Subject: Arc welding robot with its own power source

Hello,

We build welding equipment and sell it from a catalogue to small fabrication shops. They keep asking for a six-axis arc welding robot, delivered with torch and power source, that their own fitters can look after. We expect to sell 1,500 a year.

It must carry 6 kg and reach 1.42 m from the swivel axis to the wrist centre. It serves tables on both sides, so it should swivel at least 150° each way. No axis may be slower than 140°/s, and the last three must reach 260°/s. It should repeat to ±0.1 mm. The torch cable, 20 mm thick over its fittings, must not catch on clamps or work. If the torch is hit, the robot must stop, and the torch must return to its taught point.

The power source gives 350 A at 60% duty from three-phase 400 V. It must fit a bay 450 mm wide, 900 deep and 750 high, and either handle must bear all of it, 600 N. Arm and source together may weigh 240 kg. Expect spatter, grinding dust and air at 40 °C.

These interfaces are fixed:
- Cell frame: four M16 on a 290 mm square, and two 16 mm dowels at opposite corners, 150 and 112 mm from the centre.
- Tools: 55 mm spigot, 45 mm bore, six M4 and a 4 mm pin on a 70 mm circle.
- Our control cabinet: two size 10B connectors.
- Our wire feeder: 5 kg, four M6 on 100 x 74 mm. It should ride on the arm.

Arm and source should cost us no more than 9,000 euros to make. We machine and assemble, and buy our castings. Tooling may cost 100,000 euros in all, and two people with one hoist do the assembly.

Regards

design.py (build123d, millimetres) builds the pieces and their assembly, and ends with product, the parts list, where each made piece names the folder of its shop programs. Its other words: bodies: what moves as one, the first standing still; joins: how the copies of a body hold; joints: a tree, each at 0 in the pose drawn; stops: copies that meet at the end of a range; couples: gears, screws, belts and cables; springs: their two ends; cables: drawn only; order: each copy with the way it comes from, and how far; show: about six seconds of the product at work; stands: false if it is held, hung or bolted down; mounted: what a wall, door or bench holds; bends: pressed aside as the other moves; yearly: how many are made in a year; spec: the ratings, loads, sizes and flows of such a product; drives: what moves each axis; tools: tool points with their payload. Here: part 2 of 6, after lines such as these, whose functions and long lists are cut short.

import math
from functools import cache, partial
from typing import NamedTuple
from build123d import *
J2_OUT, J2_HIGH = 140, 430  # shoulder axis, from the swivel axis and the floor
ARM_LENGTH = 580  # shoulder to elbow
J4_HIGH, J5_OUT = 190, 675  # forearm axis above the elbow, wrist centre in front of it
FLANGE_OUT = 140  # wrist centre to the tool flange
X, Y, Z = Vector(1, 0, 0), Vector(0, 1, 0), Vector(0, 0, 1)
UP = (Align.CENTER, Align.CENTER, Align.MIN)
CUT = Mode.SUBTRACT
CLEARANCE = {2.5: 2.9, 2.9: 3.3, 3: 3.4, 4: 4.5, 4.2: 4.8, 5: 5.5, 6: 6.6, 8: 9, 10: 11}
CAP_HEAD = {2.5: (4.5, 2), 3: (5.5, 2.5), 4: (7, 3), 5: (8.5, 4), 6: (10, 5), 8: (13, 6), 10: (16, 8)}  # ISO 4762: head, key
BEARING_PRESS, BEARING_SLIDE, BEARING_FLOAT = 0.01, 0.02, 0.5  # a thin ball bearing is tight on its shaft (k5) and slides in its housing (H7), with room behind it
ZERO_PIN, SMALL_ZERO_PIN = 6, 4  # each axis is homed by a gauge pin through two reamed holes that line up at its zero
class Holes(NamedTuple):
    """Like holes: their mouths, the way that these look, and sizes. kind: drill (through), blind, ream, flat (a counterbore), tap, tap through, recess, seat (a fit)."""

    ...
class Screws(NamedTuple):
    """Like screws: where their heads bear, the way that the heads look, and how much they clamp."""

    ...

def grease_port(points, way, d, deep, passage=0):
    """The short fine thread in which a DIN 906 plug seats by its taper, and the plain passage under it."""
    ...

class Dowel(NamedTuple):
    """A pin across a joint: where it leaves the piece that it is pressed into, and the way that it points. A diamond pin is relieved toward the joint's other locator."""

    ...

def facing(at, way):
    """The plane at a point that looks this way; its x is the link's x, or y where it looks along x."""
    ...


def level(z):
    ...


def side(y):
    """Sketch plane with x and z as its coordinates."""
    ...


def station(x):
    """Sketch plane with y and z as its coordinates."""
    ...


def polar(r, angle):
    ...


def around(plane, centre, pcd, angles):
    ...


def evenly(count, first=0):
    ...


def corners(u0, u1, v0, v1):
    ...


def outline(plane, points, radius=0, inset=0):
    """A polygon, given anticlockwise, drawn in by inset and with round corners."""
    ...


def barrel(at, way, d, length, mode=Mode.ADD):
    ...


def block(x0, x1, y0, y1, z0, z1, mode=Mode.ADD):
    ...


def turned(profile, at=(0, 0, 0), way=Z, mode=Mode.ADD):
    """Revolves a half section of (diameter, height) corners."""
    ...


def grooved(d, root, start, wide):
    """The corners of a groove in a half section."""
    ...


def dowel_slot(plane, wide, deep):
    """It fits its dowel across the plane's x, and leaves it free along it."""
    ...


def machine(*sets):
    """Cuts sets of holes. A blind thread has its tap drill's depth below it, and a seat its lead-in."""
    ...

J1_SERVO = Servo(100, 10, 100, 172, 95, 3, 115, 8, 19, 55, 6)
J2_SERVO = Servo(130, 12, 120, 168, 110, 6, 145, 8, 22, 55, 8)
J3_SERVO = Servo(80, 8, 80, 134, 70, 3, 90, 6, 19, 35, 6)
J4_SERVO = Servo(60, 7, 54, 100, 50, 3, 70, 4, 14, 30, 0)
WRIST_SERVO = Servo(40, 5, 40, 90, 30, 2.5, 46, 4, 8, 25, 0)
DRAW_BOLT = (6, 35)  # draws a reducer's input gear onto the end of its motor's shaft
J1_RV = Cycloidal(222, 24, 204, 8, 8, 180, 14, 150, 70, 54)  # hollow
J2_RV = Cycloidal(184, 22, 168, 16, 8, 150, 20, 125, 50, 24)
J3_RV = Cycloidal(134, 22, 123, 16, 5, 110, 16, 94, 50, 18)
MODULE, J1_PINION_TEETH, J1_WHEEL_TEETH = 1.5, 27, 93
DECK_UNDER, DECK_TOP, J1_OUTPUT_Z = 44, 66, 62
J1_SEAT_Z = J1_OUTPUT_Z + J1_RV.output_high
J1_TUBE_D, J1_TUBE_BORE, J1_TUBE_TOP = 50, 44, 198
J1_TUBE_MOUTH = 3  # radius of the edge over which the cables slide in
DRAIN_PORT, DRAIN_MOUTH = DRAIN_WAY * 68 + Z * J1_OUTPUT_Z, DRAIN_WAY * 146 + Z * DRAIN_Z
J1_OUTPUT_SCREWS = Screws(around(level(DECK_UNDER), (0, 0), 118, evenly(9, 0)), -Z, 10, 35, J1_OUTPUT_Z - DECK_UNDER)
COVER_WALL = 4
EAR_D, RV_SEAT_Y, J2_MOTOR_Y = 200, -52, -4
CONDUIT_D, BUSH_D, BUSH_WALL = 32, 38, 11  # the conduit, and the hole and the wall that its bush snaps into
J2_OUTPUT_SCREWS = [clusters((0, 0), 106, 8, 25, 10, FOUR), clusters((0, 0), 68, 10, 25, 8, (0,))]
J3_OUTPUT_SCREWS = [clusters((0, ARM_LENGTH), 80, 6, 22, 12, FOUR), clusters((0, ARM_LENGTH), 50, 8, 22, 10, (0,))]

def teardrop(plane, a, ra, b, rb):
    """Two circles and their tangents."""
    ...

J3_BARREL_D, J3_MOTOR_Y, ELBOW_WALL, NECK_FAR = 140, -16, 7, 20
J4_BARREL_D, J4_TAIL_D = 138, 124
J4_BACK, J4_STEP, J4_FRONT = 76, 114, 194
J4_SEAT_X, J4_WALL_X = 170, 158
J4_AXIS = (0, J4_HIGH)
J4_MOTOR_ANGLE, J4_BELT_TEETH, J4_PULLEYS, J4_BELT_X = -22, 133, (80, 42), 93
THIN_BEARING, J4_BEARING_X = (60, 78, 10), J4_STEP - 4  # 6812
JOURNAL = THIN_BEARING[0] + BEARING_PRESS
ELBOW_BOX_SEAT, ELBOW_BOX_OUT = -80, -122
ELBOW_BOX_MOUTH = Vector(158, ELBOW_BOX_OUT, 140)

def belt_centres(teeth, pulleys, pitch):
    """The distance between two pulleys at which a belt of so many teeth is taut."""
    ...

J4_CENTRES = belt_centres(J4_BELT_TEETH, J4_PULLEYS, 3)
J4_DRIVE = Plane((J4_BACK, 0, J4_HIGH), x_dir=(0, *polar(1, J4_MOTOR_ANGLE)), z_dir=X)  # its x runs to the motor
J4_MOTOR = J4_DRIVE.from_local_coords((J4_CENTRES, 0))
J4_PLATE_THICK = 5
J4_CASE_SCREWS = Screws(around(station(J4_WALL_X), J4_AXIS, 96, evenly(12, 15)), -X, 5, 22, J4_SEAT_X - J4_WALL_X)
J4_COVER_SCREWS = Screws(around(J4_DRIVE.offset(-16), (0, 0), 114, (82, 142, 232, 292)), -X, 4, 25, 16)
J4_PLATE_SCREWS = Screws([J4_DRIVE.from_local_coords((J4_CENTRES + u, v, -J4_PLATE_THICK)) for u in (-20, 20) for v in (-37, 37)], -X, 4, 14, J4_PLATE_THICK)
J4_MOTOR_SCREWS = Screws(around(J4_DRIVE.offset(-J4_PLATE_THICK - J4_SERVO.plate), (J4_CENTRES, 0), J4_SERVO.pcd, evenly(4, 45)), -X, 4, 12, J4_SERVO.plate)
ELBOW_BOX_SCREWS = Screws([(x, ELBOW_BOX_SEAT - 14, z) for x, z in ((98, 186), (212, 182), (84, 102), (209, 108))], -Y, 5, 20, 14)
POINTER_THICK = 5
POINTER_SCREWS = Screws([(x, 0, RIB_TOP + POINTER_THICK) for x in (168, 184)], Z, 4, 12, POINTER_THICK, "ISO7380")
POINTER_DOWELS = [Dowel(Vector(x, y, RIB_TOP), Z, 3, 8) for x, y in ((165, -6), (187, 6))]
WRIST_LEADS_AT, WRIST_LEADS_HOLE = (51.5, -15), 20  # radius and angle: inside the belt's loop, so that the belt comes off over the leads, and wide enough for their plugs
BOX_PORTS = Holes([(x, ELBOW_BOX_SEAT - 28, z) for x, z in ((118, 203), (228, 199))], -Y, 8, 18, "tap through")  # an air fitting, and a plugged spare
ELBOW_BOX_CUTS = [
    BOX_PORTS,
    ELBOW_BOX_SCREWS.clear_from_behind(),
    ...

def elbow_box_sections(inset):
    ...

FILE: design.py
@cache
def elbow_box_blank():
    with BuildPart() as box:
        for x, _, z in ELBOW_BOX_SCREWS.points:
            boss = corners(x - 8, x + 8, *sorted((z - math.copysign(8, z - ELBOW_BOX_MOUTH.Z), z + math.copysign(40, z - ELBOW_BOX_MOUTH.Z))))  # runs out to the wall
            loft([outline(side(ELBOW_BOX_SEAT), boss, 6), outline(side(ELBOW_BOX_OUT), boss, 6, -1)], ruled=True)
        loft(elbow_box_sections(1), ruled=True, mode=Mode.INTERSECT)
        bosses = box.part
        loft(elbow_box_sections(0), ruled=True)
        loft(elbow_box_sections(COVER_WALL + 0.5), ruled=True, mode=CUT)
        add(bosses)
        turned([(0, 2), (BUSH_D + 10, 2), (BUSH_D + 8, BUSH_WALL), (0, BUSH_WALL)], ELBOW_BOX_MOUTH, Y)
        for p in BOX_PORTS.points:
            turned([(0, 0), (16, 0), (17, BOX_PORTS.depth), (0, BOX_PORTS.depth)], p, Y)
    return box.part


def make_elbow_box():
    with BuildPart() as box:
        add(elbow_box_blank())
        machine(*ELBOW_BOX_CUTS)
    return box.part


J4_COVER_HIGH = 28
J4_TUBE_BORE, J4_TUBE_D = 40, 42  # the guard tube, which is kept free for the torch cable
J4_COVER_PROFILE = [(J4_TUBE_BORE + 3, J4_COVER_HIGH + 4), (J4_TUBE_BORE, J4_COVER_HIGH + 2.5), (J4_TUBE_BORE, J4_COVER_HIGH + 0.5), (J4_TUBE_D + 2, J4_COVER_HIGH + 0.5), (J4_TUBE_D + 2, J4_COVER_HIGH - 3),
                    (100, J4_COVER_HIGH - 3), (102, J4_COVER_HIGH - 4), (102, 0), (J4_TAIL_D, 0), (J4_TAIL_D, J4_COVER_HIGH - 3), (J4_TAIL_D - 6, J4_COVER_HIGH), (72, J4_COVER_HIGH), (70, J4_COVER_HIGH + 4)]
J4_COVER_AT = facing((J4_BACK, 0, J4_HIGH), -X)


def seen_from(plane, holes):
    """A link's holes in the frame of a piece that lies on this plane."""
    way = plane.to_local_coords(plane.origin + holes.way)
    return holes._replace(points=[plane.to_local_coords(Vector(p)) for p in holes.points], way=Vector(*(round(v, 6) for v in way)))


J4_COVER_HOLES = seen_from(J4_COVER_AT, J4_COVER_SCREWS.clear())
SCALLOP_D, SCALLOP_OUT = 16, 60.5  # the screws' heads lie in scallops of the rim
SCALLOPS = [Vector(p.X, p.Y).normalized() * SCALLOP_OUT + Z * p.Z for p in J4_COVER_HOLES.points]


def make_j4_cover():
    with BuildPart() as cover:
        turned(J4_COVER_PROFILE)
        with Locations(*SCALLOPS):
            Cylinder(SCALLOP_D / 2, J4_COVER_HIGH, align=UP, mode=CUT)
        machine(J4_COVER_HOLES)
    return cover.part


# ---------------------------------------------------------------- forearm
BAND_X, BAND_THICK, BAND_D = 196, 16, 140  # the black flange of the reducer
FOREARM_X = BAND_X + BAND_THICK
ROOT_X, NOSE_R = 250, 50
FOREARM_TOP, ROOT_UNDER = 283, 162
FOREARM_ARCH = [(350, 175), (460, 190), (555, 183), (615, 163)]
SEAM_Y, WEB_Y, BAY_FLOOR, FORK_HALF, COVER_OUT, SUPPORT_OUT = -70, -56, -54, 46, -102, 66
FORK_X, FOREARM_WALL = 442, 5
FAR_CORNER = Plane((ROOT_X, 20, 0), x_dir=Z, z_dir=(1, -1, 0))  # the root tapers on the far side
TUNNEL_D, LEAD_ROOM_D = 42, 56  # the way for the torch cable, and the room round it where the wrist's leads rise
J4_SLEEVE_SEAT, J4_TUBE_SEAT = Holes([(FOREARM_X + 9, 0, J4_HIGH)], -X, 60, 20, "seat"), Holes([(278, 0, J4_HIGH)], -X, TUNNEL_D + 4, 16, "seat")
J5_AXIS, J5_CENTRE = (J5_OUT, J4_HIGH), Vector(J5_OUT, 0, J4_HIGH)
J5_BELT_TEETH, J5_PULLEYS, J5_MOTOR_ANGLE = 270, (40, 30), 171.2
J6_BELT_TEETH, J6_PULLEYS, J6_MOTOR_ANGLE = 223, (30, 30), 170.6  # in the far prong
MOTOR_PLATE_THICK, J6_PLATE_THICK, J6_PLATE_SEAT = 5, 6, SUPPORT_OUT - 5
J5_CENTRES, J6_CENTRES = belt_centres(J5_BELT_TEETH, J5_PULLEYS, 3), belt_centres(J6_BELT_TEETH, J6_PULLEYS, 3)
J5_MOTOR = around(side(WEB_Y), J5_AXIS, 2 * J5_CENTRES, [J5_MOTOR_ANGLE])[0]
J6_MOTOR = around(side(J6_PLATE_SEAT - J6_PLATE_THICK), J5_AXIS, 2 * J6_CENTRES, [J6_MOTOR_ANGLE])[0]
NOSE_BLOCK = facing(around(side(-58), J5_AXIS, 2 * NOSE_R + 12, [30])[0], X.rotate(Axis.Y, -30))  # takes a gauge
J4_ZERO_X, SWITCH_LEAD_HOLE = 218, Vector(FORK_X, 0, 225)
J5_SEAT_Y, J5_OUTPUT_Y = -54, -44
MOTOR_PLATE_SLOTS = [(-29, 8), (-18, -28), (18, -28)]
RIM_SCREWS = [(268, 268), (490, 252), (697, 227), (697, 153), (620, 169), (452, 197), (266, 174)]

J4_OUTPUT_SCREWS = Screws(around(station(BAND_X + 6), J4_AXIS, 126, evenly(12, 15)), -X, 5, 20, BAND_THICK - 6)
J5_CASE_SCREWS = Screws(around(side(J5_SEAT_Y - 8), J5_AXIS, 72, evenly(12, 15)), -Y, 3, 14, 8)
MOTOR_PLATE_SCREWS = Screws([J5_MOTOR + Vector(x, -MOTOR_PLATE_THICK, z) for x, z in MOTOR_PLATE_SLOTS], -Y, 4, 12, MOTOR_PLATE_THICK)
COVER_SCREWS = Screws([(x, SEAM_Y - 12, z) for x, z in RIM_SCREWS], -Y, 4, 20, 12)
SUPPORT_SCREWS = Screws([(x, FORK_HALF + 12, z) for x, z in ((292, 269), (354, 263), (436, 255), (436, 199), (354, 187), (292, 177))], Y, 5, 22, 12)
SLEEVED_LEAD, CLIP_BAND, CLIP_REACH = 6, 1.2, 11  # the collision switches' lead in its braided sleeve; the thickness of its clips, and their screw from the lead
FORK_CLIPS = [Vector(x, -FORK_HALF, SWITCH_LEAD_HOLE.Z) for x in (530, 580)]  # on the near prong, out of the torch cable's way
CLIP_SCREWS = Screws([p + Vector(0, 2 * CLIP_BAND, CLIP_REACH) for p in FORK_CLIPS], Y, 4, 10, 2 * CLIP_BAND, "ISO7380")
TUBE_LOCK = Holes([(288, LEAD_ROOM_D / 2 + 5, J4_HIGH)], Y, 4, 10.2, "tap through")  # a set screw holds the guard tube
FOREARM_CUTS = [
    Holes([(FOREARM_X, 0, J4_HIGH)], -X, 104.04, 9, "seat"),
    J4_SLEEVE_SEAT,
    J4_TUBE_SEAT,
    J4_OUTPUT_SCREWS.tapped(),
    Holes([(J5_OUT, -FORK_HALF, J4_HIGH)], Y, 82, -FORK_HALF - J5_SEAT_Y, "recess"),
    Holes([(J5_OUT, J5_SEAT_Y, J4_HIGH)], Y, 62.03, 8, "seat"),
    J5_CASE_SCREWS.clear_from_behind(),
    MOTOR_PLATE_SCREWS.tapped(through=10),
    Holes([(x, BAY_FLOOR, z) for x, _, z in CLIP_SCREWS.points], -Y, CLIP_SCREWS.size, -FORK_HALF - BAY_FLOOR, "tap through"),
    COVER_SCREWS.tapped(),
    SUPPORT_SCREWS.tapped(),
]
FOREARM_JIG_CUTS = [
    Holes([(J4_ZERO_X, 0, J4_HIGH + 68)], Z, SMALL_ZERO_PIN, 13, "ream"),  # deep enough to hold the gauge pin upright across the gap to the pointer
    TUBE_LOCK,
    Holes([NOSE_BLOCK.from_local_coords((u, 0)) for u in (-8, 8)], NOSE_BLOCK.z_dir, 4, 6, "tap"),
    Holes([SWITCH_LEAD_HOLE], X, 7, FOREARM_WALL),
]


def forearm_outline(y, inset, nose=NOSE_R):
    top, under = (Vector(*J5_AXIS) + Vector(*polar(nose - inset, a)) for a in (84.2, 247))
    root = [(ROOT_X + inset, FOREARM_TOP - inset * 0.6 - 18), (ROOT_X + inset, ROOT_UNDER + inset + 6)]
    with BuildSketch() as shape:
        with BuildLine():
            Polyline(top, (ROOT_X + inset * 0.6 + 14, FOREARM_TOP - inset), *root, (ROOT_X + inset + 8, ROOT_UNDER + inset))
            Spline([(ROOT_X + inset + 8, ROOT_UNDER + inset), *[(x, z + inset) for x, z in FOREARM_ARCH], under], tangents=[polar(1, 7), polar(1, -23)])
            ThreePointArc(under, (J5_OUT + nose - inset, J4_HIGH), top)
        make_face()
    return side(y) * shape.face()


def fork(inset):
    return outline(level(100), corners(FORK_X, 800, -FORK_HALF, FORK_HALF + 5), 30 + inset, -inset)


@cache
def forearm_skin():
    with BuildPart() as forearm:
        extrude(forearm_outline(SEAM_Y, 0), FORK_HALF - SEAM_Y, dir=Y)
        split(bisect_by=FAR_CORNER)
        turned([(0, FOREARM_X), (136, FOREARM_X), (136, 236), (128, 242), (110, 246), (100, 254), (88, 266), (TUNNEL_D + 9, 330), (TUNNEL_D + 9, FORK_X + 20), (0, FORK_X + 20)], (0, 0, J4_HIGH), X)
        extrude(fork(0), 200, mode=CUT)
        extrude(outline(NOSE_BLOCK, corners(-15, 15, -9, 9), 3), -10)
    return forearm.part


@cache
def forearm_room():
    with BuildPart() as room:
        extrude(forearm_outline(-FORK_HALF, FOREARM_WALL), 2 * FORK_HALF, dir=Y)  # motor bay
        split(bisect_by=FAR_CORNER.offset(FOREARM_WALL))
        extrude(fork(FOREARM_WALL), 200, mode=CUT)
        barrel((ROOT_X, 0, J4_HIGH), X, TUNNEL_D + 8, 240, CUT)
        barrel((ROOT_X, 0, J4_HIGH), X, LEAD_ROOM_D + 10, 48, CUT)
        extrude(forearm_outline(SEAM_Y, FOREARM_WALL), BAY_FLOOR - SEAM_Y, dir=Y)  # belt bay
        barrel((J5_OUT, BAY_FLOOR, J4_HIGH), -Y, 96, BAY_FLOOR - J5_CASE_SCREWS.points[0].Y, CUT)
        for x, _, z in COVER_SCREWS.points:
            barrel((x, SEAM_Y, z), Y, 13, BAY_FLOOR - SEAM_Y, CUT)
        for p in MOTOR_PLATE_SCREWS.moved(-MOTOR_PLATE_THICK):  # the motor's plate stands on three bosses
            barrel(p, Y, 11, BAY_FLOOR - WEB_Y, CUT)
        for x, _, z in SUPPORT_SCREWS.points:
            barrel((x, FORK_HALF, z), -Y, 14, 18, CUT)
        extrude(outline(side(WEB_Y - 1), corners(J5_MOTOR.X - 24.5, J5_MOTOR.X + 24, J5_MOTOR.Z - 22, J5_MOTOR.Z + 22), 4), 12, dir=Y)
        barrel((FOREARM_X, 0, J4_HIGH), X, TUNNEL_D, 290)  # way for the torch cable
        barrel((FOREARM_X, 0, J4_HIGH), X, LEAD_ROOM_D - 1, J4_TUBE_SEAT.points[0][0] - FOREARM_X)
        extrude(outline(level(J4_HIGH), corners(255.5, 277, -17, 17), 5), 36)  # way for the leads
        barrel((J5_OUT, -FORK_HALF, J4_HIGH), -Y, 56, 18)
    return room.part


def make_forearm():
    with BuildPart() as forearm:
        add(forearm_skin())
        add(forearm_room(), mode=CUT)
        machine(*FOREARM_CUTS, *FOREARM_JIG_CUTS)
    return forearm.part


BELT_COVER_CUTS = [COVER_SCREWS.clear_from_behind(), COVER_SCREWS.sunk(SEAM_Y - COVER_OUT - COVER_SCREWS.grip)]


@cache
def belt_cover_blank():
    with BuildPart() as cover:
        loft([forearm_outline(y, i) for y, i in ((SEAM_Y, 0), (COVER_OUT + 13, 0.6), (COVER_OUT, 8))], ruled=True)
        loft([forearm_outline(y, i) for y, i in ((SEAM_Y, COVER_WALL), (COVER_OUT + 14, COVER_WALL + 0.6), (COVER_OUT + COVER_WALL, 10))], ruled=True, mode=CUT)
        for x, _, z in COVER_SCREWS.points:
            turned([(0, 0), (13, 0), (14, 22), (10, 29), (0, 29)], (x, SEAM_Y, z), -Y)
    return cover.part


def make_belt_cover():
    with BuildPart() as cover:
        add(belt_cover_blank())
        machine(*BELT_COVER_CUTS)
    return cover.part


SUPPORT_NOSE, SUPPORT_BEARING_Y, J5_ZERO = 46, FORK_HALF + 5, polar(48, 58)
SUPPORT_FLOOR = SUPPORT_BEARING_Y + THIN_BEARING[2] + BEARING_FLOAT
SUPPORT_POCKET = [(302, 190), (344, 196), (344, 261), (302, 264)]
J6_POCKET = [(364, 193), (428, 198), (428, 260), (364, 261)]  # takes the J6 motor's plate
J6_PLATE_SLOTS, SLOT_SIZE = [(-14, -32.5), (14, -32.5), (29, -5)], (7.5, 4.5)  # the belt is tightened here
J6_PLATE_SCREWS = Screws([(J6_MOTOR.X + x, SUPPORT_OUT, J6_MOTOR.Z + z) for x, z in J6_PLATE_SLOTS], Y, 4, 10, SUPPORT_OUT - J6_PLATE_SEAT, "ISO7380")
J6_COVER_OUT = 87
J6_COVER_SCREWS = Screws([around(side(SUPPORT_OUT + 12), J5_AXIS, 2 * r, [J6_MOTOR_ANGLE])[0] for r in (54, 146, 238)], Y, 4, 20, 12)
SUPPORT_CUTS = [
    SUPPORT_SCREWS.clear_from_behind(),
    SUPPORT_SCREWS.sunk(SUPPORT_OUT - FORK_HALF - SUPPORT_SCREWS.grip),
    Holes([(J5_OUT, FORK_HALF, J4_HIGH)], -Y, THIN_BEARING[1] + BEARING_SLIDE, SUPPORT_FLOOR - FORK_HALF, "seat"),
    Holes([(J5_OUT, SUPPORT_FLOOR, J4_HIGH)], -Y, 68, SUPPORT_OUT - SUPPORT_FLOOR, "recess"),
    Holes([(J6_MOTOR.X, SUPPORT_OUT, J6_MOTOR.Z)], Y, 36, SUPPORT_OUT - J6_PLATE_SEAT + 1, "recess"),
    J6_COVER_SCREWS.tapped(),
    Holes([(J5_OUT + J5_ZERO[0], FORK_HALF, J4_HIGH + J5_ZERO[1])], -Y, SMALL_ZERO_PIN, 13, "ream"),
]


@cache
def support_arm_blank():
    with BuildPart() as arm:
        loft([forearm_outline(y, i, SUPPORT_NOSE) for y, i in ((FORK_HALF, 0), (FORK_HALF + 12, 0.5), (SUPPORT_OUT, 6))], ruled=True)
        split(bisect_by=FAR_CORNER)
        for pocket, floor in ((SUPPORT_POCKET, SUPPORT_OUT - COVER_WALL), (J6_POCKET, J6_PLATE_SEAT)):
            loft([outline(side(FORK_HALF), pocket, 7), outline(side(floor), pocket, 7, 0.5)], ruled=True, mode=CUT)
        turned([(0, 0), (16, 0), (14, 12), (0, 12)], (J5_OUT + J5_ZERO[0], FORK_HALF, J4_HIGH + J5_ZERO[1]), Y)
    return arm.part


def make_support_arm():
    with BuildPart() as arm:
        add(support_arm_blank())
        machine(*SUPPORT_CUTS)
        with BuildSketch(side(SUPPORT_OUT)), Locations(*[(x, z) for x, _, z in J6_PLATE_SCREWS.points]):
            RectangleRounded(*SLOT_SIZE, 2)
        extrude(amount=J6_PLATE_SCREWS.grip, mode=CUT)
    return arm.part


J6_COVER_CUTS = [J6_COVER_SCREWS.clear_from_behind(), J6_COVER_SCREWS.sunk(J6_COVER_OUT - SUPPORT_OUT - J6_COVER_SCREWS.grip)]


def j6_cover_outline(y, inset):
    return teardrop(side(y), J5_AXIS, SUPPORT_NOSE - 7 - inset, (J6_MOTOR.X, J6_MOTOR.Z), 24.5 - inset)


@cache
def j6_belt_cover_blank():
    with BuildPart() as cover:
        loft([j6_cover_outline(y, i) for y, i in ((SUPPORT_OUT, 0), (J6_COVER_OUT - 3, 0.6), (J6_COVER_OUT, 3))], ruled=True)
        loft([j6_cover_outline(y, i) for y, i in ((SUPPORT_OUT, COVER_WALL), (J6_COVER_OUT - COVER_WALL, COVER_WALL + 0.8))], ruled=True, mode=CUT)
        for x, _, z in J6_COVER_SCREWS.points:  # between the belt's spans
            turned([(0, 0), (13, 0), (14, 18), (0, 18)], (x, SUPPORT_OUT, z), Y)
    return cover.part


def make_j6_belt_cover():
    with BuildPart() as cover:
        add(j6_belt_cover_blank())
        machine(*J6_COVER_CUTS)
    return cover.part


# ---------------------------------------------------------------- wrist
WRIST_D, WRIST_FRONT, WRIST_HALF, EAR_R = 92, 116, 44, 37
SLOT_HALF, SLOT_X, GEAR_ROOM_X = 22, 6, 14
J6_BEARING = (60, 76, 8)  # crossed roller
J6_BEARING_END = WRIST_FRONT - 5  # behind the cap's spigot
J6_BEARING_X = J6_BEARING_END - J6_BEARING[2]
BEVEL_TEETH, PINION_SEAT, J6_TUBE_D = (28, 46), 46.5, 45
TRUNNION_FLANGE = 6
J5_OUTPUT_SCREWS = Screws(around(side(-SLOT_HALF), (0, 0), 59, range(90, 271, 30)), Y, 4, 30, -SLOT_HALF - J5_OUTPUT_Y)
TRUNNION_SCREWS = Screws(around(side(WRIST_HALF + 3), (0, 0), 67, (45, 105, 165, 195, 255, 315)), Y, 3, 10, 3)
J6_CAP_SCREWS = Screws(around(station(WRIST_FRONT + 10), (0, 0), 84, evenly(8, 22.5)), X, 3, 16, 10)
GREASE_INLET = Holes([(88, -47, 0)], -Y, 6, 10, "tap through")
GREASE_OUTLET, OUTLET_PASSAGE = grease_port([(99, 0, 54)], Z, 8, 19, 4)
WRIST_CUTS = [
    Holes([(WRIST_FRONT, 0, 0)], X, J6_BEARING[1] + BEARING_SLIDE, WRIST_FRONT - J6_BEARING_X, "seat"),
    Holes([(J6_BEARING_X, 0, 0)], X, 72, 8, "recess"),  # passes the bevel wheel
    Holes([(GEAR_ROOM_X, 0, 0)], X, J6_TUBE_D, GEAR_ROOM_X - SLOT_X - 1, "seat"),
    J6_CAP_SCREWS.tapped(),
    Holes([(0, -WRIST_HALF, 0)], -Y, 51.03, 3.5, "seat"),  # pilot on the J5 reducer
    J5_OUTPUT_SCREWS.clear_from_behind(),
    Holes(J5_OUTPUT_SCREWS.moved(WRIST_HALF + SLOT_HALF), Y, 7.5, WRIST_HALF - SLOT_HALF),  # ways for the screws
    Holes([(0, WRIST_HALF, 0)], Y, PINION_SEAT + 0.03, 17, "seat"),  # the pinion's room, and the pilot of the trunnion
    TRUNNION_SCREWS.tapped(),
]
WRIST_JIG_CUTS = [GREASE_INLET, GREASE_OUTLET, OUTLET_PASSAGE, Holes([(J5_ZERO[0], WRIST_HALF, J5_ZERO[1])], Y, SMALL_ZERO_PIN, 6, "ream")]


@cache
def wrist_skin():
    with BuildPart() as wrist:
        turned([(0, 0), (74, 0), (84, 12), (84, 88), (WRIST_D, 96), (WRIST_D, WRIST_FRONT), (0, WRIST_FRONT)], way=X)
        turned([(0, -WRIST_HALF), (2 * EAR_R - 4, -WRIST_HALF), (2 * EAR_R, 2 - WRIST_HALF), (2 * EAR_R, WRIST_HALF), (0, WRIST_HALF)], way=Y)
        extrude(teardrop(side(WRIST_HALF), (0, 0), 16, J5_ZERO, 5), 11, dir=-Y)  # carries the hole of the zero pin
        top = GREASE_OUTLET.points[0][2]
        loft([outline(level(40), corners(86, WRIST_FRONT - 1, -11, 11), 4), outline(level(top), corners(90, WRIST_FRONT - 1, -7, 7), 3)], ruled=True)
        barrel(GREASE_INLET.points[0], Y, 14, 8)
    return wrist.part

@cache
def wrist_room():
    with BuildPart() as room:
        turned([(0, 0), (40, 0), (40, GEAR_ROOM_X), (68, GEAR_ROOM_X), (75, GEAR_ROOM_X + 3.5), (75, 96), (68, 101), (68, WRIST_FRONT), (0, WRIST_FRONT)], way=X)
        extrude(outline(level(-50), corners(-60, SLOT_X, -SLOT_HALF, SLOT_HALF), 3), 100)  # the torch cable swings in here
    return room.part


def make_wrist_body():
    with BuildPart() as wrist:
        add(wrist_skin())
        add(wrist_room(), mode=CUT)
        machine(*WRIST_CUTS, *WRIST_JIG_CUTS)
    return wrist.part


# ---------------------------------------------------------------- servo motors
def servo_plugs(s):
    """Power and encoder plug: distance from the flange, diameter, height above the case."""
    big = s.flange >= 100
    high = {J1_SERVO: 30, J2_SERVO: 54, WRIST_SERVO: 4}.get(s, 12)
    return [(round(s.length * 0.58), 28 if big else s.flange / 4 + 2, high), (round(s.length - s.flange / 6 - 4), 22 if big else s.flange / 5 + 2, high)]


def servo_rotor_section(s, gap):
    """Shaft, magnets, brake disc and code disc."""
    steps = [(s.shaft + 1, 0.1), (s.body * 0.5, 0.52), (s.shaft + 1, 0.6), (s.body * 0.6, 0.64), (s.shaft, 0.84), (s.body * 0.4, 0.86)]
    section, last = [(0, s.shaft_long), (s.shaft - 1, s.shaft_long), (s.shaft + 2 * gap, s.shaft_long - 0.5), (s.shaft + 2 * gap, 0)], 0
    for k, (d, to) in enumerate(steps):
        lift = gap if k % 2 else -gap
        section += [(round(d) + 2 * gap, last + lift), (round(d) + 2 * gap, -round(to * s.length) - lift)]
        last = -round(to * s.length)
    return [*section, (0, last - gap)]


def make_servo_case(s):
    stator, brake = round(s.length * 0.48), round(s.length * 0.76)
    with BuildPart() as case:
        for low, high, wide in ((s.plate, stator, s.body), (stator, stator + 1, s.body - 2), (stator + 1, brake, s.body), (brake, s.length, s.body - s.flange // 10)):
            half, cut = wide / 2, wide / 8
            extrude(outline(level(-low), [(half, cut - half), (half, half - cut), (half - cut, half), (cut - half, half), (-half, half - cut), (-half, cut - half), (cut - half, -half), (half - cut, -half)]), low - high)
        with Locations((0, 0, -s.length)), PolarLocations(s.pcd / 2, 4, 45):  # reliefs for the screws
            Cylinder(CAP_HEAD[s.screw][0] / 2 + 1, s.length, align=UP, mode=CUT)
        extrude(outline(level(0), corners(-s.flange / 2, s.flange / 2, -s.flange / 2, s.flange / 2), s.flange / 12), -s.plate)
        turned([(0, 0), (s.pilot, 0), (s.pilot, s.pilot_high - 0.5), (s.pilot - 1, s.pilot_high), (0, s.pilot_high)])
        machine(Holes(around(level(0), (0, 0), s.pcd, evenly(4, 45)), Z, CLEARANCE[s.screw], s.plate))
        for at, d, high in servo_plugs(s):
            turned([(0, -8), (d + 4, -8), (d + 4, 3), (d - 2, 3), (d - 2, high / 2), (d, high / 2), (d, high), (0, high)], (s.body / 2, 0, -at), X)
        turned(servo_rotor_section(s, 0.25), mode=CUT)
    return case.part


def shaft_thread(s):
    """The tapped end of a keyed shaft."""
    return Holes([(0, 0, s.shaft_long)], Z, DRAW_BOLT[0], 22, "tap")


def make_servo_rotor(s):
    with BuildPart() as rotor:
        turned(servo_rotor_section(s, 0))
        if s.key:
            block(0, s.shaft / 2 + 2.5, -s.key / 2, s.key / 2, s.shaft_long - 24, s.shaft_long - 1)
            machine(shaft_thread(s))
        else:
            block(s.shaft / 2 - 0.5, s.shaft, -s.shaft, s.shaft, 6, s.shaft_long, CUT)  # flat for a set screw
    return rotor.part


def keyed_bore(s, low, high):
    barrel((0, 0, low), Z, s.shaft + 0.02, high - low, CUT)
    block(0, s.shaft / 2 + 2.8, -s.key / 2 - 0.01, s.key / 2 + 0.01, low, high, CUT)


# ---------------------------------------------------------------- cycloidal reducers
J1_RV_AT = facing((0, 0, J1_SEAT_Z), -Z)
J2_RV_AT, J2_OUTPUT_AT = facing((J2_OUT, RV_SEAT_Y, J2_HIGH), -Y), facing((0, RV_SEAT_Y, 0), -Y)
J3_RV_AT, J3_OUTPUT_AT = facing((0, RV_SEAT_Y, 0), -Y), facing((0, RV_SEAT_Y, ARM_LENGTH), -Y)
O_RING_CORD, SEAL_WIDE = 2.5, 8
J1_WHEEL_Z, J1_WHEEL_WIDE, J1_INPUT_D = 152, 18, 84
J1_WHEEL_SCREWS = Screws(around(level(J1_WHEEL_Z + 12), (0, 0), 70, evenly(6)), Z, 5, 20, 12)
RV_THREADS = {
    J1_RV: [seen_from(J1_RV_AT, J1_OUTPUT_SCREWS.tapped())],
    J2_RV: [seen_from(J2_OUTPUT_AT, s.tapped()) for s in J2_OUTPUT_SCREWS],
    J3_RV: [seen_from(J3_OUTPUT_AT, s.tapped()) for s in J3_OUTPUT_SCREWS],
}
RV_INPUTS = {J2_RV: (J2_SERVO, J2_MOTOR_Y - RV_SEAT_Y), J3_RV: (J3_SERVO, J3_MOTOR_Y - RV_SEAT_Y)}  # motor, and its flange behind the seat
INPUT_END, DRAW_BOLT_Z = 30, 23  # of the input gear, and the seat of its bolt
DRAW_BOLTS = {rv: Screws([(0, 0, DRAW_BOLT_Z)], Z, *DRAW_BOLT, DRAW_BOLT_Z + behind - s.shaft_long) for rv, (s, behind) in RV_INPUTS.items()}
J1_INPUT_THREADS = seen_from(J1_RV_AT, J1_WHEEL_SCREWS.tapped())


def rv_seal(rv):
    return rv.output, {150: 170, 125: 140, 94: 104}[rv.output], SEAL_WIDE


def make_rv_case(rv):
    low, top, groove, seal = -rv.pilot_deep, rv.output_high - 5, rv.body - 1.6 * O_RING_CORD, rv_seal(rv)[1]
    with BuildPart() as case:
        turned([(rv.output + 1, low), (rv.body - 1, low), (rv.body, low + 0.5), (rv.body, -8), (groove, -8), (groove, -4.6), (rv.body, -4.6), (rv.body, 0), (rv.flange - 1, 0), (rv.flange, 0.5),
                (rv.flange, rv.flange_high - 0.5), (rv.flange - 1, rv.flange_high), (rv.body, rv.flange_high), (rv.body, top - 0.5), (rv.body - 1, top), (seal, top), (seal, top - SEAL_WIDE),
                (rv.output + 1, top - SEAL_WIDE)])
        machine(Holes(around(level(rv.flange_high), (0, 0), rv.pcd, evenly(rv.screws, 180 / rv.screws)), Z, CLEARANCE[rv.screw], rv.flange_high))
    return case.part


def rv_input_section(rv, gap):
    if rv == J1_RV:
        return [(0, 20 + gap), (78 + 2 * gap, 20 + gap), (78 + 2 * gap, 12 - gap), (72 + 2 * gap, 12 - gap), (72 + 2 * gap, gap), (J1_INPUT_D + 2 * gap, gap), (J1_INPUT_D + 2 * gap, J1_SEAT_Z - J1_WHEEL_Z), (0, J1_SEAT_Z - J1_WHEEL_Z)]
    s, behind = RV_INPUTS[rv]
    end = s.shaft_long - behind + 5
    return [(0, INPUT_END + gap), (rv.bore + 2 * gap, INPUT_END + gap), (rv.bore + 2 * gap, end + gap), (s.shaft + 12 + 2 * gap, end + gap), (s.shaft + 12 + 2 * gap, 10 - behind), (0, 10 - behind)]


def make_rv_output(rv):
    with BuildPart() as carrier:
        turned([(0, 1 - rv.pilot_deep), (rv.output, 1 - rv.pilot_deep), (rv.output, rv.output_high - 0.5), (rv.output - 1, rv.output_high), (0, rv.output_high)])
        turned(rv_input_section(rv, 0.3 if rv == J1_RV else 1), mode=CUT)
        if rv == J1_RV:
            Hole(rv.bore / 2)
            machine(seen_from(J1_RV_AT, Holes([DRAIN_PORT], -Z, 6, rv.output_high + rv.pilot_deep)))  # the carrier's grease way
        machine(*RV_THREADS[rv])
    return carrier.part


def make_rv_input(rv):
    with BuildPart() as gear:
        turned(rv_input_section(rv, 0))
        if rv == J1_RV:
            Hole(rv.bore / 2 + 1)
            machine(J1_INPUT_THREADS)
        else:
            s, behind = RV_INPUTS[rv]
            keyed_bore(s, -behind, s.shaft_long - behind)
            machine(DRAW_BOLTS[rv].clear(), DRAW_BOLTS[rv].sunk(INPUT_END - DRAW_BOLT_Z))
    return gear.part


def make_oil_seal(shaft, bore, wide):
    with BuildPart() as seal:
        turned([(shaft, 0), (bore, 0), (bore, wide), (shaft + 1, wide), (shaft, wide - 1.5), (shaft + 1.5, wide / 2), (shaft, 1.5)])
    return seal.part


def make_o_ring(bore, cord):
    with BuildPart() as ring:
        Torus((bore + cord) / 2, cord / 2)
    return ring.part


def make_bearing_ring(bore, outside, wide, outer):
    race = round(bore + 0.32 * (outside - bore), 1)
    inner, over = (race + 0.4, outside) if outer else (bore, race)
    with BuildPart() as ring:
        turned([(inner + 0.4, 0), (over - 0.4, 0), (over, 0.2), (over, wide - 0.2), (over - 0.4, wide), (inner + 0.4, wide), (inner, wide - 0.2), (inner, 0.2)])
        half = 1.5 + 0.2 * outer
        turned([(race - 0.4, wide / 2 - half), (race - 0.4 + 2 * half, wide / 2), (race - 0.4, wide / 2 + half)], mode=CUT if outer else Mode.ADD)
    return ring.part


# ---------------------------------------------------------------- gears of the swivel
BACKLASH = 0.08
PINION_WIDE, PINION_HUB, PINION_LONG, PINION_SCREW_Z = 21, 35, 38, 29
WHEEL_CUTS = [seen_from(level(J1_WHEEL_Z), h) for h in (J1_WHEEL_SCREWS.clear(), J1_WHEEL_SCREWS.sunk(J1_WHEEL_WIDE - J1_WHEEL_SCREWS.grip))]
PINION_CUTS = [Holes([(0, PINION_HUB / 2, PINION_SCREW_Z)], Y, 6, 9, "tap through")]


def flank(teeth, steps, thinned=BACKLASH):
    """Radius and half angle of an involute tooth, from its root to its tip."""
    pitch, involute = MODULE * teeth / 2, lambda a: math.tan(a) - a
    base, root, tip = pitch * math.cos(math.radians(20)), pitch - 1.25 * MODULE, pitch + MODULE
    half = lambda r: (math.pi * MODULE / 2 - thinned) / (2 * pitch) + involute(math.radians(20)) - involute(math.acos(min(base / r, 1)))
    return [(r, half(r)) for r in (root + (tip - root) * k / steps for k in range(steps + 1))]


def spur_outline(teeth):
    edges, points = [], flank(teeth, 4)
    at = lambda r, a: Vector(r * math.cos(a), r * math.sin(a))
    for k in range(teeth):
        middle = 2 * math.pi * k / teeth
        up, down = [at(r, middle - a) for r, a in points], [at(r, middle + a) for r, a in points[::-1]]
        edges += [Edge.make_spline(up), Edge.make_line(up[-1], down[0]), Edge.make_spline(down), Edge.make_line(down[-1], at(points[0][0], middle + 2 * math.pi / teeth - points[0][1]))]
    return Face(Wire(edges))


def make_centre_gear():
    with BuildPart() as gear:
        extrude(level(-2) * spur_outline(J1_WHEEL_TEETH), J1_WHEEL_WIDE + 2, dir=Z)
        barrel((0, 0, 0), -Z, J1_INPUT_D + 0.03, 2, CUT)  # pilot on the reducer's input
        Hole(28)
        machine(*WHEEL_CUTS)
    return gear.part


def make_j1_pinion():
    with BuildPart() as pinion:
        extrude(spur_outline(J1_PINION_TEETH), PINION_WIDE, dir=Z)
        Cylinder(PINION_HUB / 2, PINION_LONG, align=UP)
        keyed_bore(J1_SERVO, 0, PINION_LONG)
        machine(*PINION_CUTS)
    return pinion.part


J1_TUBE_PROFILE = [(J1_TUBE_BORE, -3), (J1_TUBE_D + 4, -3), (J1_TUBE_D + 4, 0), (J1_TUBE_D + 0.07, 0), (J1_TUBE_D + 0.07, 18), (J1_TUBE_D, 19), (J1_TUBE_D, J1_TUBE_TOP - DECK_UNDER - 1),
                   (J1_TUBE_D - 2, J1_TUBE_TOP - DECK_UNDER), (J1_TUBE_BORE, J1_TUBE_TOP - DECK_UNDER)]


def make_turned(profile, *cuts):
    with BuildPart() as piece:
        turned(profile)
        machine(*cuts)
    return piece.part


def make_j1_guard_tube():
    with BuildPart() as tube:
        turned(J1_TUBE_PROFILE)
        fillet(tube.edges().filter_by(GeomType.CIRCLE).group_by(Axis.Z)[0].sort_by(SortBy.RADIUS)[0], J1_TUBE_MOUTH)
    return tube.part


# ---------------------------------------------------------------- belts and pulleys
BELT_WIDE, PULLEY_WIDE = 9, 11.4
HTD = {3: (0.38, 0.8, 1.15, 1.28)}  # pitch line above the pulley, back above it, tooth, groove


def make_belt(teeth, pulleys, pitch):
    """Round the first pulley at the origin and the second on x."""
    (r1, r2), c, (under, back, tooth, _) = (n * pitch / (2 * math.pi) for n in pulleys), belt_centres(teeth, pulleys, pitch), HTD[pitch]
    a = math.asin((r1 - r2) / c)
    run, wrap = c * math.cos(a), r2 * (math.pi - 2 * a)

    def on(s, h):
        if s < run:
            return (r1 + h) * math.sin(a) + s * math.cos(a), (r1 + h) * math.cos(a) - s * math.sin(a)
        if s < run + wrap:
            t = math.pi / 2 - a - (s - run) / r2
            return c + (r2 + h) * math.cos(t), (r2 + h) * math.sin(t)
        if s < 2 * run + wrap:
            s -= run + wrap
            return c + (r2 + h) * math.sin(a) - s * math.cos(a), -(r2 + h) * math.cos(a) - s * math.sin(a)
        t = a - math.pi / 2 - (s - 2 * run - wrap) / r1
        return (r1 + h) * math.cos(t), (r1 + h) * math.sin(t)

    inside = [on((k + u) * pitch, -under - tooth * h) for k in range(teeth) for u, h in ((0.2, 0), (0.38, 1), (0.62, 1), (0.8, 0))]
    with BuildPart() as belt:
        extrude(Face(teardrop(Plane.XY, (0, 0), r1 + back, (c, 0), r2 + back).outer_wire(), [Wire.make_polygon(inside)]), BELT_WIDE / 2, both=True)
    return belt.part


class Pulley(NamedTuple):
    """Flanged pulley about the belt's middle; hub: diameter and length, toward -z."""

    teeth: int
    pitch: float
    bore: float
    hub: tuple = (0, 0)
    set_screw: float = 0  # its height
    nose: tuple = (0, 0)  # toward +z


J5_BELT_Y, J6_BELT_Y = -77.7, 75
J4_PULLEY = Pulley(J4_PULLEYS[0], 3, THIN_BEARING[0], nose=(65, J4_BEARING_X - J4_BELT_X - PULLEY_WIDE / 2))
J4_MOTOR_PULLEY = Pulley(J4_PULLEYS[1], 3, J4_SERVO.shaft, (26, 8), -10)
J5_PULLEY = Pulley(J5_PULLEYS[0], 3, 14)
J5_MOTOR_PULLEY = Pulley(J5_PULLEYS[1], 3, WRIST_SERVO.shaft, (20, 8), -10)
J6_PULLEY = Pulley(J6_PULLEYS[0], 3, WRIST_SERVO.shaft)
J5_PULLEY_SCREWS = Screws(around(side(J5_BELT_Y - PULLEY_WIDE / 2 + 3.4), J5_AXIS, 27, evenly(4, 45)), -Y, 3, 12, PULLEY_WIDE - 3.4)
J5_PULLEY_AT = facing((J5_OUT, J5_BELT_Y, J4_HIGH), -Y)


def make_pulley(p):
    (under, _, _, groove), half = HTD[p.pitch], PULLEY_WIDE / 2
    r = p.teeth * p.pitch / (2 * math.pi) - under
    with BuildPart() as pulley:
        extrude(Face(Wire.make_polygon([polar(r - groove * h, (k + u) * 360 / p.teeth) for k in range(p.teeth) for u, h in ((-0.36, 0), (-0.2, 1), (0.2, 1), (0.36, 0))])), half - 0.1, both=True)
        for way in (Z, -Z):
            barrel(way * (half - 0.8), way, round(2 * r + 4), 0.8)
        for way, (d, long) in ((-Z, p.hub), (Z, p.nose)):
            if long:
                barrel(way * half, way, d, long)
        Hole(p.bore / 2 + 0.01)
        if p == J5_PULLEY:
            machine(seen_from(J5_PULLEY_AT, J5_PULLEY_SCREWS.clear()), seen_from(J5_PULLEY_AT, J5_PULLEY_SCREWS.sunk(3.4))._replace(d=6))
        else:
            barrel((0, 0, p.set_screw), X, 4, 40, CUT)
    return pulley.part


# ---------------------------------------------------------------- forearm roll
J4_UNIT_AT = facing((BAND_X, 0, J4_HIGH), X)
J4_BORE, J4_INPUT_X, J4_INPUT_D = 56, 160, 76
J4_SHAFT_SCREWS = Screws(around(station(J4_INPUT_X - 6), J4_AXIS, 70, evenly(8)), -X, 3, 12, 6)
J4_RING_THREADS, J4_INPUT_THREADS = seen_from(J4_UNIT_AT, J4_CASE_SCREWS.tapped()), seen_from(J4_UNIT_AT, J4_SHAFT_SCREWS.tapped())
J4_SHAFT_AT = facing((0, 0, J4_HIGH), X)
J4_SHAFT_PROFILE = [(J4_BORE, 87), (59, 87), (59.98, 87.5), (59.98, J4_BEARING_X - 0.5), (JOURNAL, J4_BEARING_X), (JOURNAL, J4_BEARING_X + THIN_BEARING[2]), (64, J4_BEARING_X + THIN_BEARING[2]), (64, J4_INPUT_X - 6),
                    (80, J4_INPUT_X - 6), (80, J4_INPUT_X + 2), (J4_INPUT_D + 0.03, J4_INPUT_X + 2), (J4_INPUT_D + 0.03, J4_INPUT_X), (J4_BORE, J4_INPUT_X)]
J4_SHAFT_CUTS = [seen_from(J4_SHAFT_AT, J4_SHAFT_SCREWS.clear_from_behind())]

# The wrist's leads pass J4 as two flat cables, which lie one on the other in a clock spring between the J4 cover's floor and the lead bush's disc. It can wind 250 degrees
# or more each way. They go on between the guard tube and a sleeve, which both turn with the forearm, so that neither the torch cable nor the hollow shaft rubs them.
# With its set screw slack the guard tube draws out backward over them, and the bores of sleeve and bush then pass their plugs
J4_TUBE_BACK, J4_SLEEVE_BACK, J4_SLEEVE_BORE, LEAD_LANE = J4_BACK - J4_COVER_HIGH + 0.5, 84, 53, 23.5
RIBBON_WIDE, RIBBON = 16, 1.5  # high-flex FEP flat cable, twelve cores of 0.2 mm2, 600 V
WRIST_POWER, WRIST_SIGNAL = 5, 3  # the sleeved tails into which they are slit in the forearm
COIL_X, COIL_DISC, BUSH_SLOT = 60, (90, 2), (14, 8)  # the coil's middle; the disc's diameter and thickness; the slot's length between centres and width
BUSH_BACK, BUSH_SLOT_Y = COIL_X + RIBBON_WIDE / 2 + 1, J4_TUBE_D / 2 + 2 * RIBBON - BUSH_SLOT[1] / 2
TUBE_FIT, SLEEVE_FIT = -0.05, 0.07
LEAD_GRIP_AT = Plane(Vector(J4_BEARING_X, *polar(*WRIST_LEADS_AT)) + Z * J4_HIGH, x_dir=(0, *polar(1, WRIST_LEADS_AT[1])), z_dir=X)
LEAD_GRIP_LONG = 14
LEAD_BUSH_PROFILE = [(J4_TUBE_D + 0.05, BUSH_BACK), (COIL_DISC[0], BUSH_BACK), (COIL_DISC[0], BUSH_BACK + COIL_DISC[1]), (59, BUSH_BACK + COIL_DISC[1]), (59, J4_SLEEVE_BACK), (J4_SLEEVE_BORE + 0.1, J4_SLEEVE_BACK),
                     (J4_SLEEVE_BORE + 0.1, J4_SLEEVE_BACK + 3.5), (J4_SLEEVE_BORE - 0.9, J4_SLEEVE_BACK + 4), (J4_TUBE_D + 0.05, J4_SLEEVE_BACK + 4)]


def collared_tube(bore, outside, back, seat, fit):
    """The half section of a tube whose front end sits in a seat of the forearm."""
    start = seat.points[0][0]
    return [(bore, back), (outside - 0.6, back), (outside, back + 0.3), (outside, start), (seat.d + fit, start), (seat.d + fit, start + seat.depth - 0.5), (seat.d - 1, start + seat.depth), (bore, start + seat.depth)]


J4_TUBE_PROFILE = collared_tube(J4_TUBE_BORE, J4_TUBE_D, J4_TUBE_BACK, J4_TUBE_SEAT, TUBE_FIT)
J4_SLEEVE_PROFILE = collared_tube(J4_SLEEVE_BORE, J4_BORE - 1, J4_SLEEVE_BACK, J4_SLEEVE_SEAT, SLEEVE_FIT)


def make_j4_reducer_ring():
    return make_turned([(63, J4_SEAT_X - BAND_X), (111, J4_SEAT_X - BAND_X), (112, J4_SEAT_X - BAND_X + 0.5), (112, -0.3), (63, -0.3)], J4_RING_THREADS)


def make_j4_reducer_flange():
    profile = [(63, 0), (BAND_D - 1, 0), (BAND_D, 0.5), (BAND_D, BAND_THICK - 0.5), (BAND_D - 1, BAND_THICK), (104, BAND_THICK), (104, BAND_THICK + 7.5), (103, BAND_THICK + 8), (63, BAND_THICK + 8)]
    return make_turned(profile, *(seen_from(J4_UNIT_AT, h) for h in (J4_OUTPUT_SCREWS.clear(), J4_OUTPUT_SCREWS.sunk(6))))


def make_j4_reducer_input():
    low, hub = J4_INPUT_X - BAND_X, J4_SEAT_X - BAND_X - 0.3
    return make_turned([(J4_BORE, low), (J4_INPUT_D, low), (J4_INPUT_D, hub), (62.5, hub), (62.5, BAND_THICK + 7), (J4_BORE, BAND_THICK + 7)], J4_INPUT_THREADS)


def make_j4_hollow_shaft():
    return make_turned(J4_SHAFT_PROFILE, *J4_SHAFT_CUTS)


def make_j4_guard_tube():
    return make_turned(J4_TUBE_PROFILE)


def make_j4_lead_sleeve():
    return make_turned(J4_SLEEVE_PROFILE)


def make_lead_bush():
    with BuildPart() as bush:
        turned(LEAD_BUSH_PROFILE)
        with BuildSketch(level(BUSH_BACK)), Locations((0, BUSH_SLOT_Y)):  # nips the flat cables on the guard tube
            SlotCenterToCenter(*BUSH_SLOT)
        extrude(amount=J4_SLEEVE_BACK + 4 - BUSH_BACK, mode=CUT)
    return bush.part


def make_lead_grip():
    with BuildPart() as grip:
        Cylinder(WRIST_LEADS_HOLE / 2 + 0.8, LEAD_GRIP_LONG, align=UP)
        Box(2 * RIBBON, RIBBON_WIDE, LEAD_GRIP_LONG, align=UP, mode=CUT)
    return grip.part


PLATE_GAP, PLATE_SEAL, PLATE_SEAL_ARC = 2, 3, 76  # the plate slides in this gap round the cover, which a thicker foam strip shuts
J4_PLATE_AT = Plane(J4_MOTOR, x_dir=J4_DRIVE.x_dir, z_dir=-X)
J4_PLATE_CUTS = [seen_from(J4_PLATE_AT, J4_MOTOR_SCREWS.tapped(through=J4_PLATE_THICK))]


def j4_motor_plate_outline():
    with BuildSketch() as plate:
        add(outline(Plane.XY, corners(-64, 36, -43, 43), 8))
        with Locations((-J4_CENTRES, 0)):
            Circle(J4_TAIL_D / 2 + PLATE_GAP, mode=CUT)
        Circle(J4_SERVO.pilot / 2 + 0.15, mode=CUT)
        with Locations(*[(p.X, p.Y) for p in seen_from(J4_PLATE_AT, J4_PLATE_SCREWS.clear()).points]):
            SlotCenterToCenter(3, 4.5, mode=CUT)  # the belt is tightened here
    return plate.face()


def make_j4_motor_plate():
    with BuildPart() as plate:
        extrude(j4_motor_plate_outline(), J4_PLATE_THICK, dir=Z)
        machine(*J4_PLATE_CUTS)
    return plate.part


def make_plate_seal():
    out = J4_TAIL_D / 2 + PLATE_GAP
    with BuildPart() as strip:
        revolve(outline(Plane.XZ.rotated((0, 0, -PLATE_SEAL_ARC / 2)), corners(out - PLATE_SEAL, out, 0, J4_PLATE_THICK)), Axis.Z, PLATE_SEAL_ARC)
    return strip.part


POINTER_HOLE, POINTER_SLOT = (Vector(pin.at.X, pin.at.Y, POINTER_THICK) for pin in POINTER_DOWELS)  # the second dowel stands in a slot that points at the first
POINTER_SLOT_AT, POINTER_FIT = Plane(POINTER_SLOT, x_dir=POINTER_SLOT - POINTER_HOLE, z_dir=-Z), POINTER_DOWELS[0].loose().d
POINTER_CUTS = [Holes([(J4_ZERO_X, 0, POINTER_THICK)], Z, SMALL_ZERO_PIN, POINTER_THICK, "ream"), Holes([POINTER_HOLE], Z, POINTER_FIT, POINTER_THICK, "ream")]


def pointer_outline():
    with BuildSketch() as pointer:
        Polygon((160, -11), (204, -11), (230, -2), (230, 2), (204, 11), (160, 11), align=None)
        with Locations(*[p[:2] for p in POINTER_SCREWS.points]):
            Circle(CLEARANCE[4] / 2, mode=CUT)
    return pointer.face()


def make_j4_pointer():
    with BuildPart() as pointer:
        extrude(pointer_outline(), POINTER_THICK, dir=Z)
        machine(*POINTER_CUTS)
        dowel_slot(POINTER_SLOT_AT, POINTER_FIT, POINTER_THICK)
    return pointer.part


# ---------------------------------------------------------------- wrist drives
J5_UNIT_AT = facing((J5_OUT, J5_SEAT_Y, J4_HIGH), Y)
J5_OUTPUT_AT = facing((0, J5_SEAT_Y, 0), Y)
J5_CASE_THREADS = seen_from(J5_UNIT_AT, J5_CASE_SCREWS.tapped(through=7.5))
J5_OUTPUT_THREADS = seen_from(J5_OUTPUT_AT, J5_OUTPUT_SCREWS.tapped(through=9))
J5_INPUT_THREADS = seen_from(J5_UNIT_AT, J5_PULLEY_SCREWS.tapped())
J5_INPUT_END = J5_BELT_Y + PULLEY_WIDE / 2 - J5_SEAT_Y
WRIST_MOTOR_BOLTS = around(level(0), (0, 0), WRIST_SERVO.pcd, evenly(4, 45))
J5_MOTOR_SCREWS = Screws([J5_MOTOR + Vector(p.X, WRIST_SERVO.plate, p.Y) for p in WRIST_MOTOR_BOLTS], Y, 4, 10, WRIST_SERVO.plate)
J6_MOTOR_SCREWS = Screws([J6_MOTOR + Vector(p.X, -WRIST_SERVO.plate, p.Y) for p in WRIST_MOTOR_BOLTS], -Y, 4, 10, WRIST_SERVO.plate)
MOTOR_PLATE_CUTS = [Holes([p + Z * MOTOR_PLATE_THICK for p in WRIST_MOTOR_BOLTS], Z, 4, MOTOR_PLATE_THICK, "tap through")]
J6_PLATE_AT = facing(J6_MOTOR, Y)
J6_PLATE_CUTS = [seen_from(J6_PLATE_AT, s.tapped(through=J6_PLATE_THICK)) for s in (J6_MOTOR_SCREWS, J6_PLATE_SCREWS)]


def make_j5_reducer_case():
    return make_turned([(36.6, -14), (61, -14), (62, -13.5), (62, 0), (80, 0), (80, 7.5), (66.6, 7.5), (66.6, 0.7), (18.6, 0.7), (18.6, -9.7), (36.6, -9.7)], J5_CASE_THREADS)


def make_j5_reducer_output():
    return make_turned([(18.6, 1), (66, 1), (66, 10), (51, 10), (51, 12.5), (50, 13), (0, 13), (0, 6), (18.6, 6)], J5_OUTPUT_THREADS)


def make_j5_reducer_input():
    pilot = [(0, J5_INPUT_END - 6), (J5_PULLEY.bore - 1, J5_INPUT_END - 6), (J5_PULLEY.bore, J5_INPUT_END - 5.5), (J5_PULLEY.bore, J5_INPUT_END)]  # centres the pulley
    return make_turned([*pilot, (36, J5_INPUT_END), (36, -10), (18, -10), (18, 5), (0, 5)], J5_INPUT_THREADS)


def wrist_motor_plate_outline():
    with BuildSketch() as plate:
        add(outline(Plane.XY, corners(-36, 26, -34, 20.5), 3))
        Circle(WRIST_SERVO.pilot / 2 + 0.15, mode=CUT)
        with Locations(*MOTOR_PLATE_SLOTS):
            SlotCenterToCenter(3, 4.5, mode=CUT)  # the belt is tightened here
    return plate.face()


def make_wrist_motor_plate():
    with BuildPart() as plate:
        extrude(wrist_motor_plate_outline(), MOTOR_PLATE_THICK, dir=Z)
        machine(*MOTOR_PLATE_CUTS)
    return plate.part


def j6_motor_plate_outline():
    with BuildSketch() as plate:
        add(outline(Plane.XY, corners(-21, 35, -21, 38), 5))
        Circle(WRIST_SERVO.pilot / 2 + 0.15, mode=CUT)
    return plate.face()


def make_j6_motor_plate():
    with BuildPart() as plate:
        extrude(j6_motor_plate_outline(), J6_PLATE_THICK, dir=Z)
        machine(*J6_PLATE_CUTS)
    return plate.part


# The wrist's turned pieces are drawn along z, at their distance from the wrist centre.
# The J6 belt runs at the motor's speed; it drives a gearbox in the hollow trunnion, whose output carries the bevel pinion
ROLL_AT, PITCH_AT = facing((0, 0, 0), X), facing((0, 0, 0), Y)
BEVEL_FACE, BEVEL_BACKLASH, PINION_BACK, PINION_BORE = 6.5, 0.015, 39, 11
SHIM = (25, 35, 0.5)  # DIN 988; chosen at assembly, for 0.03 of backlash in the pair
GEARBOX_D, GEARBOX_SEAT, GEARBOX_BACK, GEARBOX_FACE = 55, 53.5, 64.5, PINION_BACK + SHIM[2]
GEARBOX_SCREWS = Screws(around(level(GEARBOX_BACK), (0, 0), 49, evenly(6)), Z, 3, 16, GEARBOX_BACK - GEARBOX_SEAT)
BEVEL_PINION_SCREWS = Screws(around(level(PINION_BACK - 6), (0, 0), 21, evenly(6)), -Z, 3, 12, 6 + SHIM[2])
SUPPORT_BEARING_END = SUPPORT_BEARING_Y + THIN_BEARING[2]
TRUNNION_PROFILE = [(42.5, WRIST_HALF - 3), (PINION_SEAT - 1, WRIST_HALF - 3), (PINION_SEAT, WRIST_HALF - 2.5), (PINION_SEAT, WRIST_HALF), (76, WRIST_HALF), (76, WRIST_HALF + TRUNNION_FLANGE),
                    (64, WRIST_HALF + TRUNNION_FLANGE), (64, SUPPORT_BEARING_Y), (JOURNAL, SUPPORT_BEARING_Y), (JOURNAL, SUPPORT_BEARING_END - 0.5), (59, SUPPORT_BEARING_END),
                    (GEARBOX_D + 1, SUPPORT_BEARING_END), (GEARBOX_D + 0.03, SUPPORT_BEARING_END - 0.5), (GEARBOX_D + 0.03, GEARBOX_SEAT), (42.5, GEARBOX_SEAT)]
TRUNNION_CUTS = [seen_from(PITCH_AT, TRUNNION_SCREWS.sunk(4))._replace(d=6), seen_from(PITCH_AT, TRUNNION_SCREWS.clear()), GEARBOX_SCREWS.tapped()]

# The bevel wheel's screws draw it, through the spacer, against the bearing's inner ring, and the cap's screws nip the outer ring: each stands NIP off its own seat.
# Both rings slide into place (h5, H7), so that the crossed rollers keep their clearance
NIP, WHEEL_WEB, WHEEL_BACK, WHEEL_PILOT, J6_BORE = 0.2, (32, 38), 42, 56, 40
SLEEVE_END, J6_SEAL, J6_REAR_SEAL, REAR_SEAL_X = WHEEL_WEB[1] + NIP, (65, 76, 7), (J6_TUBE_D, 55, 7), 20
BEVEL_WHEEL_SCREWS = Screws(around(level(WHEEL_WEB[0]), (0, 0), 48, evenly(6)), -Z, 3, 12, SLEEVE_END - WHEEL_WEB[0])
WHEEL_PIN = Vector(*polar(24, 30))
WHEEL_DOWEL = Dowel(WHEEL_PIN + Z * SLEEVE_END, -Z, 3, 8)  # the pilot centres the wheel, and the dowel drives it in a radial slot
TOOL_PCD = 70
TOOL_SCREWS = Screws(around(station(FLANGE_OUT + 10), (0, 0), TOOL_PCD, evenly(6)), X, 4, 18, 10)
FLANGE_DOWEL = Dowel(Vector(0, -TOOL_PCD / 2, FLANGE_OUT), -Z, 4, 10, Y)  # a diamond pin beside the pilot
FLANGE_PROFILE = [(J6_BORE, SLEEVE_END), (WHEEL_PILOT - 1, SLEEVE_END), (WHEEL_PILOT, SLEEVE_END + 0.5), (WHEEL_PILOT, WHEEL_BACK + 1), (59, WHEEL_BACK + 1), (59.9, WHEEL_BACK + 1.5), (59.9, J6_BEARING_X - 1),
                  (59.99, J6_BEARING_X), (59.99, J6_BEARING_END), (65, J6_BEARING_END), (65, FLANGE_OUT - 10), (78, FLANGE_OUT - 10), (78, FLANGE_OUT), (55, FLANGE_OUT), (55, FLANGE_OUT + 2.5), (54, FLANGE_OUT + 3),
                  (45, FLANGE_OUT + 3), (45, FLANGE_OUT - 3), (J6_BORE, FLANGE_OUT - 3)]  # the usual hollow-wrist flange: pilots of 55 and 45, six M4 and a 4 H7 pin hole
FLANGE_CUTS = [seen_from(ROLL_AT, TOOL_SCREWS.tapped(through=10)), FLANGE_DOWEL.loose(), BEVEL_WHEEL_SCREWS.tapped(), WHEEL_DOWEL.tight(), Holes([(0, 39, FLANGE_OUT - 5)], Y, SMALL_ZERO_PIN, 5, "ream")]
SPACER_PROFILE = corners(60.2, 65, WHEEL_BACK, J6_BEARING_X)
CAP_SPIGOT, CAP_RING, CAP_GROOVE = 75.97, (73, 1.5), (73.7, J6_BEARING_END + 1.5, 2)  # the O-ring shuts the gears' room; its groove: root, start, width
CAP_PROFILE = [(70, J6_BEARING_END), (CAP_SPIGOT, J6_BEARING_END), *grooved(CAP_SPIGOT, *CAP_GROOVE), (CAP_SPIGOT, WRIST_FRONT + NIP), (WRIST_D, WRIST_FRONT + NIP), (WRIST_D, WRIST_FRONT + 9),
               (WRIST_D - 2, WRIST_FRONT + 10), (J6_SEAL[1], WRIST_FRONT + 10), (J6_SEAL[1], WRIST_FRONT + 3), (70, WRIST_FRONT + 3)]
CAP_CUTS = [seen_from(ROLL_AT, J6_CAP_SCREWS.clear()), Holes([(0, WRIST_D / 2, WRIST_FRONT + 5)], Y, SMALL_ZERO_PIN, 5, "ream")]  # a gauge with two pins bridges this hole and the flange's
